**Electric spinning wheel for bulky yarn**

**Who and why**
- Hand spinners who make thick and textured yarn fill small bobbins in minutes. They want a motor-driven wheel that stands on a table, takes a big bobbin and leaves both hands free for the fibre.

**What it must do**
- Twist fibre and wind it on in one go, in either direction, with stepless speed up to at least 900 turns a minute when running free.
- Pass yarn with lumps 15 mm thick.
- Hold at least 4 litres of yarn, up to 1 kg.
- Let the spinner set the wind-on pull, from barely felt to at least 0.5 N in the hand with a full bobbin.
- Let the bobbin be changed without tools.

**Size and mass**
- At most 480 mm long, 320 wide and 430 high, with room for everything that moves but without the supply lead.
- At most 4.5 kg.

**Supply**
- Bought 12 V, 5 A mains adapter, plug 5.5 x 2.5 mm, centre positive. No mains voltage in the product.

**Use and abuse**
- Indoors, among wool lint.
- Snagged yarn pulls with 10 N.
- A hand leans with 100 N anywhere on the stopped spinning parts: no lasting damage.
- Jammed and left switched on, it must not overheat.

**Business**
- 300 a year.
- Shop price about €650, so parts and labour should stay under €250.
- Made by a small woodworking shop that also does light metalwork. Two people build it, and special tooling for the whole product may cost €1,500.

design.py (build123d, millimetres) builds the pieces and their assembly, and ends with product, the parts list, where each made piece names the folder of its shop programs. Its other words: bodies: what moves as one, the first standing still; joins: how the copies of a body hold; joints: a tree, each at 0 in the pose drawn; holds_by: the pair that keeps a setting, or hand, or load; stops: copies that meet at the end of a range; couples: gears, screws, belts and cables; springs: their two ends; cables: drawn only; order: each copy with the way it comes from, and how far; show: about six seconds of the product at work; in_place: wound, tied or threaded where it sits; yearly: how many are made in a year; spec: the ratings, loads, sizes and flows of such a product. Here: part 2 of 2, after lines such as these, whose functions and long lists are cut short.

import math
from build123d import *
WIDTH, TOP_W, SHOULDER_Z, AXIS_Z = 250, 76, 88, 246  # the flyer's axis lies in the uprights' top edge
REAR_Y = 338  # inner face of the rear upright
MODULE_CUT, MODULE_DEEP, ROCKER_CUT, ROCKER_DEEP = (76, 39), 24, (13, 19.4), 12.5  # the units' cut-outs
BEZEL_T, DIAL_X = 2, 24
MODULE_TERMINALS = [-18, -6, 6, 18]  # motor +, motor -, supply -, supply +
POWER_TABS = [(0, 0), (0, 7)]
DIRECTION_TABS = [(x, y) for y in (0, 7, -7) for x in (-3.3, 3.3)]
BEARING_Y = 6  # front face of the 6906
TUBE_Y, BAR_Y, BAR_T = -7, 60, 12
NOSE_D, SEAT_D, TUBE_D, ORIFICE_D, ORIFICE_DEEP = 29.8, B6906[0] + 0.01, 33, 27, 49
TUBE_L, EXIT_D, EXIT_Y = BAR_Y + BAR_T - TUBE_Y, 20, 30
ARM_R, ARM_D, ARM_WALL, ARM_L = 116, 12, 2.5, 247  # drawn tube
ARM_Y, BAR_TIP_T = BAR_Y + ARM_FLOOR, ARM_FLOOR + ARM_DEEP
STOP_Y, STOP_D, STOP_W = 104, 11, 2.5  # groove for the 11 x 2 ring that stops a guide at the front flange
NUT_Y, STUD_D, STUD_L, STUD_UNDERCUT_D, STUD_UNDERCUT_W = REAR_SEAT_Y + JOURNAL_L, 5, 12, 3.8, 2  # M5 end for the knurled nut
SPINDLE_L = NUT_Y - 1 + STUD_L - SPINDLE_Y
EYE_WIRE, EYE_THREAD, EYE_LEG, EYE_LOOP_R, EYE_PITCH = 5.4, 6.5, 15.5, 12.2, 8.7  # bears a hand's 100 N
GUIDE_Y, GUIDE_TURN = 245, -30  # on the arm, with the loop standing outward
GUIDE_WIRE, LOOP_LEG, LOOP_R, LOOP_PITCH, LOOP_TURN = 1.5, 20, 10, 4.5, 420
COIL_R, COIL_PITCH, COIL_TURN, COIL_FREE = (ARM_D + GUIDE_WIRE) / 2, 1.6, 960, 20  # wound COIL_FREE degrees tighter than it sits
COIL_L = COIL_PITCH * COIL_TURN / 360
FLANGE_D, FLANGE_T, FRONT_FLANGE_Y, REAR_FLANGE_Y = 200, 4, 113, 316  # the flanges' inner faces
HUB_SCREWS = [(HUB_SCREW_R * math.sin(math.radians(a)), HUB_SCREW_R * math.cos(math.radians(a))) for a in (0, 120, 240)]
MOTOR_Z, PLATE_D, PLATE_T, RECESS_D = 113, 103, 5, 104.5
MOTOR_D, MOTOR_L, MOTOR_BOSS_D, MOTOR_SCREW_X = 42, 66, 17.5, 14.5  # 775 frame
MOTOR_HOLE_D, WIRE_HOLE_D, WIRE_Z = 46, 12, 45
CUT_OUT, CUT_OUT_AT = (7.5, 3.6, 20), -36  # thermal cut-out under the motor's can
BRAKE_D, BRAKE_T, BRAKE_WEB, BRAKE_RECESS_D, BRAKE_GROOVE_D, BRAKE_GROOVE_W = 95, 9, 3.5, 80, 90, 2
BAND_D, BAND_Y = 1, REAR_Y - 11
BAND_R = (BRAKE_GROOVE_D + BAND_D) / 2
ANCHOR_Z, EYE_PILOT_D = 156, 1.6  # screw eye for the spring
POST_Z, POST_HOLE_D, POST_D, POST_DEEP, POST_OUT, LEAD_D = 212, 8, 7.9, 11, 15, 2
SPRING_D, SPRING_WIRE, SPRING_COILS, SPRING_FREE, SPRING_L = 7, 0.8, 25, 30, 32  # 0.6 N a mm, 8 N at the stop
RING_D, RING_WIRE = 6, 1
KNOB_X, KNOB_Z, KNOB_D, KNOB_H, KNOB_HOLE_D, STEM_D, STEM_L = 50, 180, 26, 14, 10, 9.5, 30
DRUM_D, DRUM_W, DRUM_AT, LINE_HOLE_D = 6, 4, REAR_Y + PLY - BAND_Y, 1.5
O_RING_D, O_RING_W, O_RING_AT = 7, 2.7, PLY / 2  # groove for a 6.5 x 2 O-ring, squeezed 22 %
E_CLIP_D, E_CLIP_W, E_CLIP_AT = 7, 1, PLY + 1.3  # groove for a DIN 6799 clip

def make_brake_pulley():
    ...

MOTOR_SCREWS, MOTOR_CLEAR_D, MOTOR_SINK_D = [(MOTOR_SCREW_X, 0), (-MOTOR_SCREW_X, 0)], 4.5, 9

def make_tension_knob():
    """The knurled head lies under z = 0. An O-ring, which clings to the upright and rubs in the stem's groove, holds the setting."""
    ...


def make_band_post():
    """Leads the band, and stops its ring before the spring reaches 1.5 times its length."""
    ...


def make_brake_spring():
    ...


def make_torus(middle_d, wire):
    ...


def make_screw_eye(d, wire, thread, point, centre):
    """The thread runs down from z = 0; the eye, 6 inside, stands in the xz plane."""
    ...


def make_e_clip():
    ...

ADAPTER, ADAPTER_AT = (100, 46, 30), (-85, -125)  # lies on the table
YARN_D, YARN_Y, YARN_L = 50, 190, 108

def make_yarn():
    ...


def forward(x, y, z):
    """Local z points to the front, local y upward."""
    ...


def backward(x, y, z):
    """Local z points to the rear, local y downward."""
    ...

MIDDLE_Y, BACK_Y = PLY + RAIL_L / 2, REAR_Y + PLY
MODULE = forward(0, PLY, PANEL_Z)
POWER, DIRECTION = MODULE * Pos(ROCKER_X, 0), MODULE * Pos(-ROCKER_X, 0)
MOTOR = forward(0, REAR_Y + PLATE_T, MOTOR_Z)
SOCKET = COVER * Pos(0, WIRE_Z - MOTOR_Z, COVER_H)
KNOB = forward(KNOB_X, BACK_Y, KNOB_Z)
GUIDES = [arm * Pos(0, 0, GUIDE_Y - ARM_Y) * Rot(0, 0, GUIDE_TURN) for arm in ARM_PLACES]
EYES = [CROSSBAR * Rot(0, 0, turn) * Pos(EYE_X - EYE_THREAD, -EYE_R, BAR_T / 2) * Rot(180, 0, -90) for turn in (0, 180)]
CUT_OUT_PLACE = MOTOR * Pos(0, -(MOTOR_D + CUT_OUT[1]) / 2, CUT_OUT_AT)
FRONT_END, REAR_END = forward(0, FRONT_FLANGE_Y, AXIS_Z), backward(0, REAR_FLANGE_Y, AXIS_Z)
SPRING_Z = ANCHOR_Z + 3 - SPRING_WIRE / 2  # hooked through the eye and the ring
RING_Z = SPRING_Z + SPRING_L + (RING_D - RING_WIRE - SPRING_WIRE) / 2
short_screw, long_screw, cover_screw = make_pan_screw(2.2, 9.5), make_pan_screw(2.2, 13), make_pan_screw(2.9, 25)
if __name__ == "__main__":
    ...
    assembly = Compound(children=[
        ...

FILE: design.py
        REAR_END * Pos(0, 0, FLANGE_T) * make_brake_pulley(),  # Brake pulley
        *[FRONT_END * Pos(x, y, FLANGE_T) * short_screw for x, y in HUB_SCREWS],  # Flange screw
        *[REAR_END * Pos(x, y, FLANGE_T + BRAKE_WEB) * long_screw for x, y in HUB_SCREWS],  # Brake pulley screw

        backward(0, YARN_Y, AXIS_Z) * make_yarn(),  # Yarn
        KNOB * make_tension_knob(),  # Tension knob
        KNOB * Pos(0, 0, O_RING_AT) * make_torus((O_RING_D + KNOB_HOLE_D) / 2, 2),  # O-ring
        KNOB * Pos(0, 0, E_CLIP_AT - E_CLIP_W / 2 + 0.05) * make_e_clip(),  # E-clip
        forward(-BAND_R, REAR_Y, ANCHOR_Z) * Rot(0, 0, 90) * make_screw_eye(2.5, 2.5, 11.2, 4, 10.3),  # Spring eye
        forward(-BAND_R, REAR_Y, POST_Z) * make_band_post(),  # Band post
        Pos(-BAND_R, BAND_Y, SPRING_Z) * make_brake_spring(),  # Brake spring
        Location((-BAND_R, BAND_Y, RING_Z), (0, 90, 0)) * make_torus(RING_D, RING_WIRE),  # Band ring
    ])


def made(name, material, finish, **more):
    return {name: {"folder": name.lower().replace(" ", "_"), "material": material, "finish": finish, **more}}


def bought(name, what, material, finish, grams, **more):
    return {name: {"bought": what, "material": material, "finish": finish, "grams": grams, **more}}


def thread(male, d, pitch, z0, z1, x=0):
    return {"male": male, "d": d, "pitch": pitch, "from": [x, 0, z0], "to": [x, 0, z1]}


def copies(name, count, first=1):
    return [f"{name}-{k}" for k in range(first, first + count)]


def put(names, way=None, travel=30):
    step = {"put": names if isinstance(names, list) else [names]}
    return step | {"from": way, "travel": travel} if way else step


def hinge(name, on, moves, at, axis=(0, 1, 0), **more):
    return {"name": name, "type": "hinge", "on": on, "moves": moves, "at": at, "axis": axis, **more}


def point(place, *at):
    return tuple((place * Pos(*at)).position)


def cable(d, finish, body, *points):
    """A smooth cord through the points."""
    ends = [points[0], *points, points[-1]]
    ways = [((Vector(c) - Vector(b)).normalized() if b != c else Vector()) + ((Vector(b) - Vector(a)).normalized() if a != b else Vector())
            for a, b, c in zip(ends, ends[1:], ends[2:])]
    return {"d": d, "finish": finish, "through": [[body, p, tuple(way.normalized())] for p, way in zip(points, ways)]}


def wire(colour, *points):
    return cable(1.8, colour + " plastic", "frame", *points)


def tab(switch, at, behind=0):
    return point(switch, *at, -ROCKER_DEEP - 7.5 - behind)


def terminal(k, behind=0):
    return point(MODULE, MODULE_TERMINALS[k], 0, -MODULE_DEEP - 5 - behind)


def lead(side, behind=0):
    return point(CUT_OUT_PLACE, 2 * side, 0, -CUT_OUT[2] / 2 - 3 - behind)


def motor_tag(side):
    return (8 * side, BACK_Y + 63, MOTOR_Z - 14), point(MOTOR, side * MOTOR_SCREW_X, -2.4, -MOTOR_L - 6)


def motor_wire(colour, k, *end):
    side, pole = 2 * k - 1, DIRECTION_TABS[2 + k]
    return wire(colour, tab(DIRECTION, pole), tab(DIRECTION, pole, 25), (2 * side, REAR_Y - 30, WIRE_Z + 3), (2 * side, BACK_Y + 2, WIRE_Z + 3),
                (2 * side, BACK_Y + 8, WIRE_Z + 14), (2 * side, BACK_Y + 26, MOTOR_Z - 38), *end)


RIGHT, LEFT, FRONT, BACK, ABOVE, BELOW = (1, 0, 0), (-1, 0, 0), (0, -1, 0), (0, 1, 0), (0, 0, 1), (0, 0, -1)
ALUMINIUM, ACETAL, BLACK, ANODISED = "aluminium 6061-T6", "acetal (POM)", "black plastic", "#17181a anodised"
BIRCH = "maple"
SPEED_MODULE = "PWM motor speed module with 3-digit display, 79 x 43, 12 V, consumes 0.6 W, switches 5 A, current limit, soft start and stop by its knob"
POWER_SWITCH = "rocker switch 21 x 15, panel to 2.5 thick, on-off, 1-pole, 10 A"
DIRECTION_SWITCH = "rocker switch 21 x 15, panel to 2.5 thick, on-off-on, 2-pole, 10 A"
MOTOR_775 = "brushed DC motor 775, 12 V 36 W, 3500 rpm, 0.25 N m at stall"
FRONT_BEARING = "ball bearing 6906-2RZ, 30 x 47 x 9, non-contact seals"  # rubbing seals would drag it round in its saddle
DC_SOCKET = "DC panel jack 5.5 x 2.5, M12 x 1, two tags, 5 A"
MODULE_PARTS = ["Speed module-1", "Display window-1", "LED digits-1", "Run LED-1", "Module terminals-1", "Speed knob-1", "Knob rim-1"]
GUIDE_RANGE = [STOP_Y + 1 + GUIDE_WIRE / 2 - GUIDE_Y, ARM_Y + ARM_L - COIL_L - GUIDE_WIRE / 2 - GUIDE_Y]  # lays yarn from flange to flange
BAND_RATIO = -math.radians((DRUM_D + BAND_D) / 2)  # mm of band for a degree of the knob
BAND_RANGE = [RING_Z + (RING_D + RING_WIRE + POST_D) / 2 - POST_Z, SPRING_L - SPRING_FREE - 0.2]  # from the post until the spring has all but closed
TENSION_RANGE = sorted(mm / BAND_RATIO for mm in BAND_RANGE)  # the knob unwinds further, with a slack band
SPEED_RANGE = [-240, 60]
GUIDE_EYE = point(GUIDES[0] * Rot(0, 0, COIL_TURN), COIL_R - LOOP_R, LOOP_LEG, COIL_L + LOOP_PITCH / 2)
FIXED_EYE = point(EYES[0], -EYE_LOOP_R, EYE_THREAD + EYE_LEG, EYE_PITCH / 2)

product = {
    "name": "Electric spinning wheel",
    "yearly": 300,
    "pieces": {
        **made("Front upright", "plywood", BIRCH), **made("Rear upright", "plywood", BIRCH),
        **made("Rail", "plywood", BIRCH), **made("Cleat", "beech", "beech"),
        **made("Bottom", "plywood", BIRCH), **made("Deck", "plywood", BIRCH),
        **made("Control panel", "plywood", BIRCH), **made("Flange", "plywood", BIRCH),

        **made("Right keeper", "PETG", BLACK), **made("Left keeper", "PETG", BLACK),
        **made("Motor cover", "PETG", BLACK), **made("Bearing catch", "PETG", BLACK),
        **made("Guide eye", "stainless spring steel 301", "stainless steel", flexible=True),
        **made("Fixed eye", "stainless steel 304", "stainless steel"),
        **made("Motor plate", "aluminium 5052-H32", ANODISED), **made("Motor pulley", ALUMINIUM, ANODISED),
        **made("Orifice tube", ALUMINIUM, ANODISED), **made("Crossbar", ALUMINIUM, ANODISED),
        **made("Arm", "aluminium 7075-T6", ANODISED), **made("Band post", ALUMINIUM, ANODISED), **made("Whorl", ALUMINIUM, ANODISED),
        **made("Spindle", "hardened shaft steel", "chrome", threads=[thread(True, STUD_D, 0.8, SPINDLE_L - STUD_L + STUD_UNDERCUT_W, SPINDLE_L)]),
        **made("Core", ALUMINIUM, ANODISED), **made("Front hub", "ABS", BLACK), **made("Rear hub", "ABS", BLACK),
        **made("Brake pulley", ALUMINIUM, ANODISED), **made("Tension knob", ACETAL, BLACK),
        **made("Brake spring", "stainless steel 304", "stainless steel"),
        "Foot screw": {"bought": "TAPPING 3.5x19"}, "Catch screw": {"bought": "TAPPING 3.5x19"}, "Keeper screw": {"bought": "TAPPING 2.9x19", "finish": "blackened steel"},
        "Panel screw": {"bought": "TAPPING 2.9x16"}, "Flange screw": {"bought": "TAPPING 2.2x9.5"},
        "Brake pulley screw": {"bought": "TAPPING 2.2x13"}, "Cover screw": {"bought": "TAPPING 2.9x25", "finish": "blackened steel"},
        "Motor screw": {"bought": "ISO10642 M4x10", "finish": "blackened steel"}, "Set screw": {"bought": "ISO4026 M4x6"},
        "Bearing inner ring": {"bought": "BEARING 608"}, "Bearing outer ring": {"bought": "BEARING 608"},
        "O-ring": {"bought": "ORING 6.5x2"}, "Stop ring": {"bought": "ORING 11x2"}, "E-clip": {"bought": "DIN6799 7"},
        "Arm screw": {"bought": "ISO7380 M8x20"}, "Plate screw": {"bought": "ISO7380 M4x16", "finish": "blackened steel"},
        "Plate washer": {"bought": "ISO7089 M4"},
        "Rear bearing inner ring": {"bought": "BEARING 6900"}, "Rear bearing outer ring": {"bought": "BEARING 6900"},
        **bought("Front bearing inner ring", FRONT_BEARING, "bearing steel", "ground steel", 16),
        **bought("Front bearing seal", FRONT_BEARING, "rubber NBR", "black rubber", 8),
        **bought("Front bearing outer ring", FRONT_BEARING, "bearing steel", "ground steel", 22),
        **bought("Dowel", "wood dowel 6 x 30, beech, plain", "beech", "beech", 0.6),
        **bought("Foot", "rubber foot 20 x 10, screw hole M4, 9 kg", "rubber", "black rubber", 3.4),
        **bought("Circlip", "shaft circlip DIN 471 8 x 0.8, groove 7.6 x 0.9", "spring steel", "blackened steel", 0.24, flexible=True),
        **bought("Arm cap", "stem bumper, head 15 x 3, for a 7 hole", "rubber", "black rubber", 1),
        **bought("Spindle nut", "knurled nut DIN 466 M5, with collar and nylon locking patch", "brass", "nickel", 13,
                 threads=[thread(False, STUD_D, 0.8, 0, 11.5)]),
        **bought("Spring eye", "screw eye 2.5 x 16, eye 6, wood thread, zinc plated steel", "zinc steel", "zinc steel", 1.6,
                 threads=[thread(True, 2.5, -1.12, -11.2, 0)]),
        **bought("Band ring", "welded ring 5 x 1", "stainless steel 304", "stainless steel", 0.1),
        **bought("Belt", "welded round belt 3 x 400, 85 Shore A", "TPU", "clear", 3.4),  # 10 % shorter than its path
        **bought("Motor", MOTOR_775, "steel", "zinc steel", 340, threads=[thread(False, 4, 0.7, 0, -6, x) for x, _ in MOTOR_SCREWS]),
        **bought("Motor shaft", MOTOR_775, "steel", "steel", 4),
        **bought("Thermal cut-out", "bimetal thermal cut-out 20 x 7.5 x 3.6, opens at 70 C, stays open until switched off, 10 A", "steel", "nickel", 2),
        **bought("Cable tie", "cable tie 2.5 x 200, nylon, 80 N", "pa66", "natural white nylon", 0.54, flexible=True),
        **bought("Speed module", SPEED_MODULE, "ABS", "#3a3d3b plastic", 36),
        **bought("Display window", SPEED_MODULE, "PC", "#1c1216 plastic", 3),
        **bought("LED digits", SPEED_MODULE, "epoxy", "#ff3018 plastic", 0.06),

        **bought("Run LED", SPEED_MODULE, "epoxy", "#30f060 plastic", 0.005),
        **bought("Module terminals", SPEED_MODULE, "brass", "nickel", 3),
        **bought("Speed knob", SPEED_MODULE, "ABS", BLACK, 2),
        **bought("Knob rim", SPEED_MODULE, "aluminium", "chrome", 0.1),
        **bought("Power switch", POWER_SWITCH, "PA6", BLACK, 2.8), **bought("Power rocker", POWER_SWITCH, "PA6", BLACK, 0.9),
        **bought("Direction switch", DIRECTION_SWITCH, "PA6", BLACK, 4), **bought("Direction rocker", DIRECTION_SWITCH, "PA6", BLACK, 0.9),
        **bought("DC socket", DC_SOCKET, "PA6-GF30", BLACK, 2.6, threads=[thread(True, 12, 1, -14, 0)]),
        **bought("Socket nut", DC_SOCKET, "brass", "nickel", 2, threads=[thread(False, 12, 1, -4.3, 0)]),
        **bought("DC plug", "DC plug 5.5 x 2.5, centre plus, moulded on its lead", "PVC", BLACK, 5),
        **bought("Mains adapter", "desktop power supply 100 to 240 V in, 12 V 5 A 60 W out, class II, fused, short-circuit proof",
                 "PC-ABS V0", BLACK, 200),
        **bought("Yarn", "wool yarn, wound on the bobbin", "felt", "#7fa0d8 felt", 25, prop=True),
    },
    "bodies": {
        "frame": ["Front upright-1"],
        "rotor": ["Motor shaft-1", "Motor pulley-1", "Set screw-1"],
        "flyer": ["Orifice tube-1", "Front bearing inner ring-1", "Crossbar-1", "Spindle-1", "Circlip-1", "Whorl-1", "Spindle nut-1", "Rear bearing inner ring-1",
                  *[name for piece in ("Arm", "Arm screw", "Arm cap", "Stop ring", "Fixed eye", "Bearing inner ring") for name in copies(piece, 2)]],
        "bobbin": ["Core-1", "Front hub-1", "Rear hub-1", "Brake pulley-1", "Yarn-1", *copies("Flange", 2),
                   *copies("Flange screw", 3), *copies("Brake pulley screw", 3), *copies("Bearing outer ring", 2)],
        **{f"guide {k}": [f"Guide eye-{k}"] for k in (1, 2)},
        "tension knob": ["Tension knob-1", "E-clip-1"],
        "band end": ["Band ring-1"],
        "speed knob": ["Speed knob-1", "Knob rim-1"],
        "power rocker": ["Power rocker-1"],
        "direction rocker": ["Direction rocker-1"],
    },
    "joins": [
        *[[dowel, board, "glue"] for k, dowel in enumerate(copies("Dowel", 8))
          for board in (f"Rail-{k // 2 % 2 + 1}", "Front upright-1" if k < 4 else "Rear upright-1")],
        *[join for k in (1, 2) for join in (
            [f"Cleat-{k}", f"Rail-{k}", "glue"], ["Bottom-1", f"Rail-{k}", "glue"], ["Deck-1", f"Cleat-{k}", "rests"],
            [f"Arm cap-{k}", f"Arm-{k}", "glue"])],
        ["Band post-1", "Rear upright-1", "glue"], ["Front hub-1", "Core-1", "glue"], ["Rear hub-1", "Core-1", "glue"],
        ["Cable tie-1", "Motor-1", "tie"], ["Cable tie-1", "Thermal cut-out-1", "tie"],
        # Retaining compound, with activator, on bare seats
        ["Spindle-1", "Orifice tube-1", "glue"], *[[arm, "Crossbar-1", "glue"] for arm in copies("Arm", 2)],
        # Thread lock
        *[join for k in (1, 2) for join in (
            [f"Fixed eye-{k}", "Crossbar-1", "glue"], [f"Arm screw-{k}", f"Arm-{k}", "glue"], [f"Motor screw-{k}", "Motor-1", "glue"])],
        ["Set screw-1", "Motor pulley-1", "glue"],
        *[[unit, "Control panel-1", "snap"] for unit in ("Speed module-1", "Power switch-1", "Direction switch-1")],
        # Weight and belt keep the flyer in its open saddles, wherever the light guides stand.
        ["Front bearing outer ring-1", "Front upright-1", "rests"], ["Rear bearing outer ring-1", "Rear upright-1", "rests"],
        *[[piece, "Orifice tube-1", "press"] for piece in ("Front bearing inner ring-1", "Crossbar-1")],
        ["Bearing outer ring-1", "Front hub-1", "press"], ["Bearing outer ring-2", "Rear hub-1", "press"],
        ["Rear bearing inner ring-1", "Whorl-1", "press"],
        ["DC plug-1", "DC socket-1", "press"],  # held by the socket's spring contact, and pulls out by hand
        ["Yarn-1", "Core-1", "linked"],
    ],
    "joints": [
        hinge("motor", "frame", "rotor", (0, REAR_Y, MOTOR_Z)),
        hinge("flyer", "frame", "flyer", (0, BEARING_Y, AXIS_Z)),
        hinge("bobbin", "flyer", "bobbin", (0, FRONT_FLANGE_Y, AXIS_Z)),
        *[{"name": f"guide {k}", "type": "slide", "on": "flyer", "moves": f"guide {k}", "at": point(place, 0, 0, 0), "axis": BACK,
           "range": GUIDE_RANGE, "holds_by": [f"Guide eye-{k}", f"Arm-{k}"]} for k, place in enumerate(GUIDES, 1)],
        hinge("tension", "frame", "tension knob", (KNOB_X, REAR_Y, KNOB_Z), FRONT, range=TENSION_RANGE, holds_by=["O-ring-1", "Tension knob-1"]),
        {"name": "band", "type": "cord", "on": "frame", "moves": "band end", "at": (-BAND_R, BAND_Y, POST_Z), "axis": BELOW, "range": BAND_RANGE},
        hinge("speed", "frame", "speed knob", point(MODULE, DIAL_X, 0, 0), range=SPEED_RANGE),
        hinge("power", "frame", "power rocker", point(POWER, 0, 0, 1), RIGHT, range=[0, 20]),
        hinge("direction", "frame", "direction rocker", point(DIRECTION, 0, 0, 1), RIGHT, range=[0, 20]),  # spin, off, ply: chosen at a standstill
    ],
    "stops": [
        *[{"joint": f"guide {k}", "at": at, "between": [f"Guide eye-{k}", stop]}
          for k in (1, 2) for at, stop in zip(GUIDE_RANGE, (f"Stop ring-{k}", f"Arm cap-{k}"))],
        {"joint": "tension", "at": TENSION_RANGE[1], "between": ["Band ring-1", "Band post-1"]},
    ],
    "couples": [
        {"follows": "flyer", "drive": "motor", "between": ["Whorl-1", "Motor pulley-1"], "belt": "Belt-1"},
        {"follows": "band", "drive": "tension", "ratio": BAND_RATIO, "drum": "Tension knob-1"},
    ],
    "springs": [{"copy": "Brake spring-1", "from": ["frame", (-BAND_R, BAND_Y, SPRING_Z)], "to": ["band end", (-BAND_R, BAND_Y, SPRING_Z + SPRING_L)]}],
    "cables": [
        # Brake band of cotton cord: from the knob's drum over the brake pulley to the spring's ring
        {"d": BAND_D, "finish": "white cotton", "through": [
            ["frame", (KNOB_X - (DRUM_D + BAND_D) / 2, BAND_Y, KNOB_Z), ABOVE],
            *[["frame", (BAND_R * math.cos(a), BAND_Y, AXIS_Z + BAND_R * math.sin(a)), (-math.sin(a), 0, math.cos(a))]
              for a in map(math.radians, range(0, 181, 30))],
            ["frame", (-BAND_R, BAND_Y, POST_Z), BELOW], ["band end", (-BAND_R, BAND_Y, RING_Z + RING_D / 2), BELOW]]},
        # Yarn: through the orifice, the fixed eye and the guide to the bobbin
        {"d": 2, "finish": "#7fa0d8 felt", "through": [
            ["frame", (0, -100, AXIS_Z - 30), (0, 1, 0.2)], ["frame", (0, TUBE_Y, AXIS_Z - 12), (0, 1, 0.2)],
            ["flyer", (0, EXIT_Y - 8, AXIS_Z), (0, 1, 0.8)],
            ["flyer", (2, EXIT_Y + 3, AXIS_Z + TUBE_D / 2), (0.2, 0.3, 1)],
            ["flyer", (FIXED_EYE[0] - 3, BAR_Y - 10, FIXED_EYE[2] - 10), (0.2, 0.4, 1)], ["flyer", FIXED_EYE, (0, 1, 0.1)],
            ["guide 1", GUIDE_EYE, BACK], ["guide 1", (GUIDE_EYE[0] + 1, GUIDE_EYE[1] + 7, GUIDE_EYE[2] - 10), BELOW],
            ["guide 1", (YARN_D / 2, GUIDE_EYE[1] + 7, AXIS_Z), BELOW]]},
        # The adapter's lead passes under the frame
        cable(3.5, "black rubber", "frame", point(SOCKET, 0, 0, 28), point(SOCKET, 0, 0, 36), (-18, BACK_Y + 122, 22), (-40, BACK_Y + 95, 2),
              (-55, REAR_Y - 40, 2), (-62, 70, 2), (-57, 15, 2), (-12, -75, 2), (-12, ADAPTER_AT[1] + 8, 10), (ADAPTER_AT[0] + ADAPTER[0] / 2, ADAPTER_AT[1], 15)),
        # Supply: socket, power switch, module and back
        wire("red", point(SOCKET, 0, 0, -18.5), (2, BACK_Y, WIRE_Z - 1), (2, REAR_Y - 30, WIRE_Z - 1), tab(POWER, POWER_TABS[0], 25), tab(POWER, POWER_TABS[0])),
        wire("red", tab(POWER, POWER_TABS[1]), tab(POWER, POWER_TABS[1], 12), terminal(3, 10), terminal(3)),
        wire("black", point(SOCKET, 0, -4, -18.5), (-1, BACK_Y, WIRE_Z - 3), (-1, REAR_Y - 30, WIRE_Z - 3), terminal(2, 25), terminal(2)),
        # Module to the direction switch's middle tabs; its outer tabs are crossed and feed the motor, one of them through the cut-out
        *[wire(colour, terminal(k), terminal(k, 8 + 6 * k), tab(DIRECTION, DIRECTION_TABS[1 - k], 16 + 6 * k), tab(DIRECTION, DIRECTION_TABS[1 - k]))
          for k, colour in enumerate(("red", "black"))],
        *[wire(colour, tab(DIRECTION, DIRECTION_TABS[2 + k]), tab(DIRECTION, (0, 0), 4 + 3 * k), tab(DIRECTION, DIRECTION_TABS[5 - k]))
          for k, colour in enumerate(("yellow", "blue"))],
        motor_wire("yellow", 0, (-7, BACK_Y + 56, MOTOR_Z - 27), *motor_tag(-1)),
        motor_wire("blue", 1, (-2, BACK_Y + 48, MOTOR_Z - 31), lead(-1, 6), lead(-1)),
        wire("blue", lead(1), (2, BACK_Y + 56, MOTOR_Z - 23.5), *motor_tag(1)),
    ],
    "spec": {"volts": 12, "watts": 36, "grams": 3830, "loads": [  # the yarn's pull, a full bobbin, and a hand on an arm's end
        {"on": "Guide eye-1", "newtons": 10, "way": FRONT}, {"on": "Core-1", "newtons": 15, "way": BELOW},
        {"on": "Arm-1", "newtons": 100, "way": BELOW, "at": (0, ARM_Y + ARM_L - 8, AXIS_Z + ARM_R)}]},
    "order": [
        put("Bottom-1"), put("Rail-1", RIGHT), put("Rail-2", LEFT), put(copies("Cleat", 2), ABOVE),
        put(copies("Dowel", 4), FRONT), put(copies("Dowel", 4, 5), BACK),
        {"group": "front", "steps": [
            put("Front upright-1"), put("Control panel-1", BACK), put(copies("Panel screw", 4), BACK),
            put(["Right keeper-1", "Left keeper-1"], FRONT), put(copies("Keeper screw", 2), FRONT)]},
        put("@front", FRONT), put("Rear upright-1", BACK), put(copies("Foot", 4), BELOW), put(copies("Foot screw", 4), BELOW),
        put(MODULE_PARTS, FRONT, 50), put(["Power switch-1", "Power rocker-1"], FRONT, 50), put(["Direction switch-1", "Direction rocker-1"], FRONT, 50),
        {"group": "drive", "steps": [
            put("Motor plate-1"), put(["Motor-1", "Motor shaft-1"], BACK), put(copies("Motor screw", 2), FRONT),
            put("Motor pulley-1", FRONT), put("Set screw-1", ABOVE)]},
        put("@drive", FRONT, 90), put(copies("Plate washer", 4), BACK), put(copies("Plate screw", 4), BACK),
        put("Thermal cut-out-1", BELOW), put("Cable tie-1", BACK, 50),
        {"group": "cover", "steps": [put("Motor cover-1"), put("DC socket-1", BACK), put("Socket nut-1", FRONT, 80)]},
        put("@cover", BACK, 80), put(copies("Cover screw", 3), FRONT),
        {"put": ["Deck-1"], "path": [(0, 0, 12), (200, 0, 0)]},
        {"group": "knob", "steps": [put("Tension knob-1"), put("O-ring-1", FRONT)]},
        put("@knob", BACK, 40), put("E-clip-1", LEFT, 15), put("Spring eye-1", FRONT), put("Band post-1", FRONT),
        {"group": "bobbin", "steps": [
            put("Core-1"), put("Front hub-1", FRONT), put("Rear hub-1", BACK), put("Flange-1", FRONT), put("Flange-2", BACK),
            put("Brake pulley-1", BACK), put(copies("Flange screw", 3), FRONT), put(copies("Brake pulley screw", 3), BACK),
            put(["Bearing outer ring-1", "Bearing inner ring-1"], FRONT), put(["Bearing outer ring-2", "Bearing inner ring-2"], BACK)]},
        {"group": "whorl", "steps": [put("Whorl-1"), put(["Rear bearing outer ring-1", "Rear bearing inner ring-1"], BACK)]},
        {"group": "flyer", "steps": [
            put("Orifice tube-1"), put("Crossbar-1", BACK), put("Spindle-1", BACK), put("Circlip-1", BACK, 260),
            put(["Front bearing inner ring-1", "Front bearing seal-1", "Front bearing outer ring-1"], FRONT),
            put("Fixed eye-1", RIGHT), put("Fixed eye-2", LEFT), put(copies("Arm", 2), BACK), put(copies("Arm screw", 2), FRONT),
            put(copies("Stop ring", 2), BACK, 220), put(copies("Guide eye", 2), BACK, 80), put(copies("Arm cap", 2), BACK),
            put("@bobbin", BACK, 260), put("@whorl", BACK, 40), put("Spindle nut-1", BACK)]},
        put("@flyer", ABOVE, 150), put("Bearing catch-1", ABOVE), put("Catch screw-1", ABOVE, 50),
        {"put": ["Belt-1"], "in_place": "wound"},  # hung on the spindle before the flyer goes in, then stretched onto its pulleys
        put("Brake spring-1", LEFT, 80), {"put": ["Band ring-1"], "in_place": "tied"},  # the spring is hooked into eye and ring
        {"put": ["Yarn-1"], "in_place": "wound"}, put("DC plug-1", BACK), put("Mains adapter-1", ABOVE),
    ],
    "show": [
        {"move": {"power": 20, "speed": SPEED_RANGE[0], "tension": 60}, "seconds": 0.6},
        {"light": True, "move": {"power": 0}, "seconds": 0.3},
        {"move": {"speed": 0, "motor": 480}, "seconds": 0.7},
        {"move": {"motor": 2880, "bobbin": -200}, "seconds": 1.8, "steady": True},
        {"move": {"speed": SPEED_RANGE[0], "motor": 3360}, "seconds": 0.7},
        {"move": {"direction": 20, "guide 1": -115, "guide 2": -115}, "seconds": 0.8},
        {"move": {"speed": 0, "motor": 2880}, "seconds": 0.7},
        {"move": {"motor": 1440, "bobbin": -80}, "seconds": 1.1, "steady": True},
    ],
}
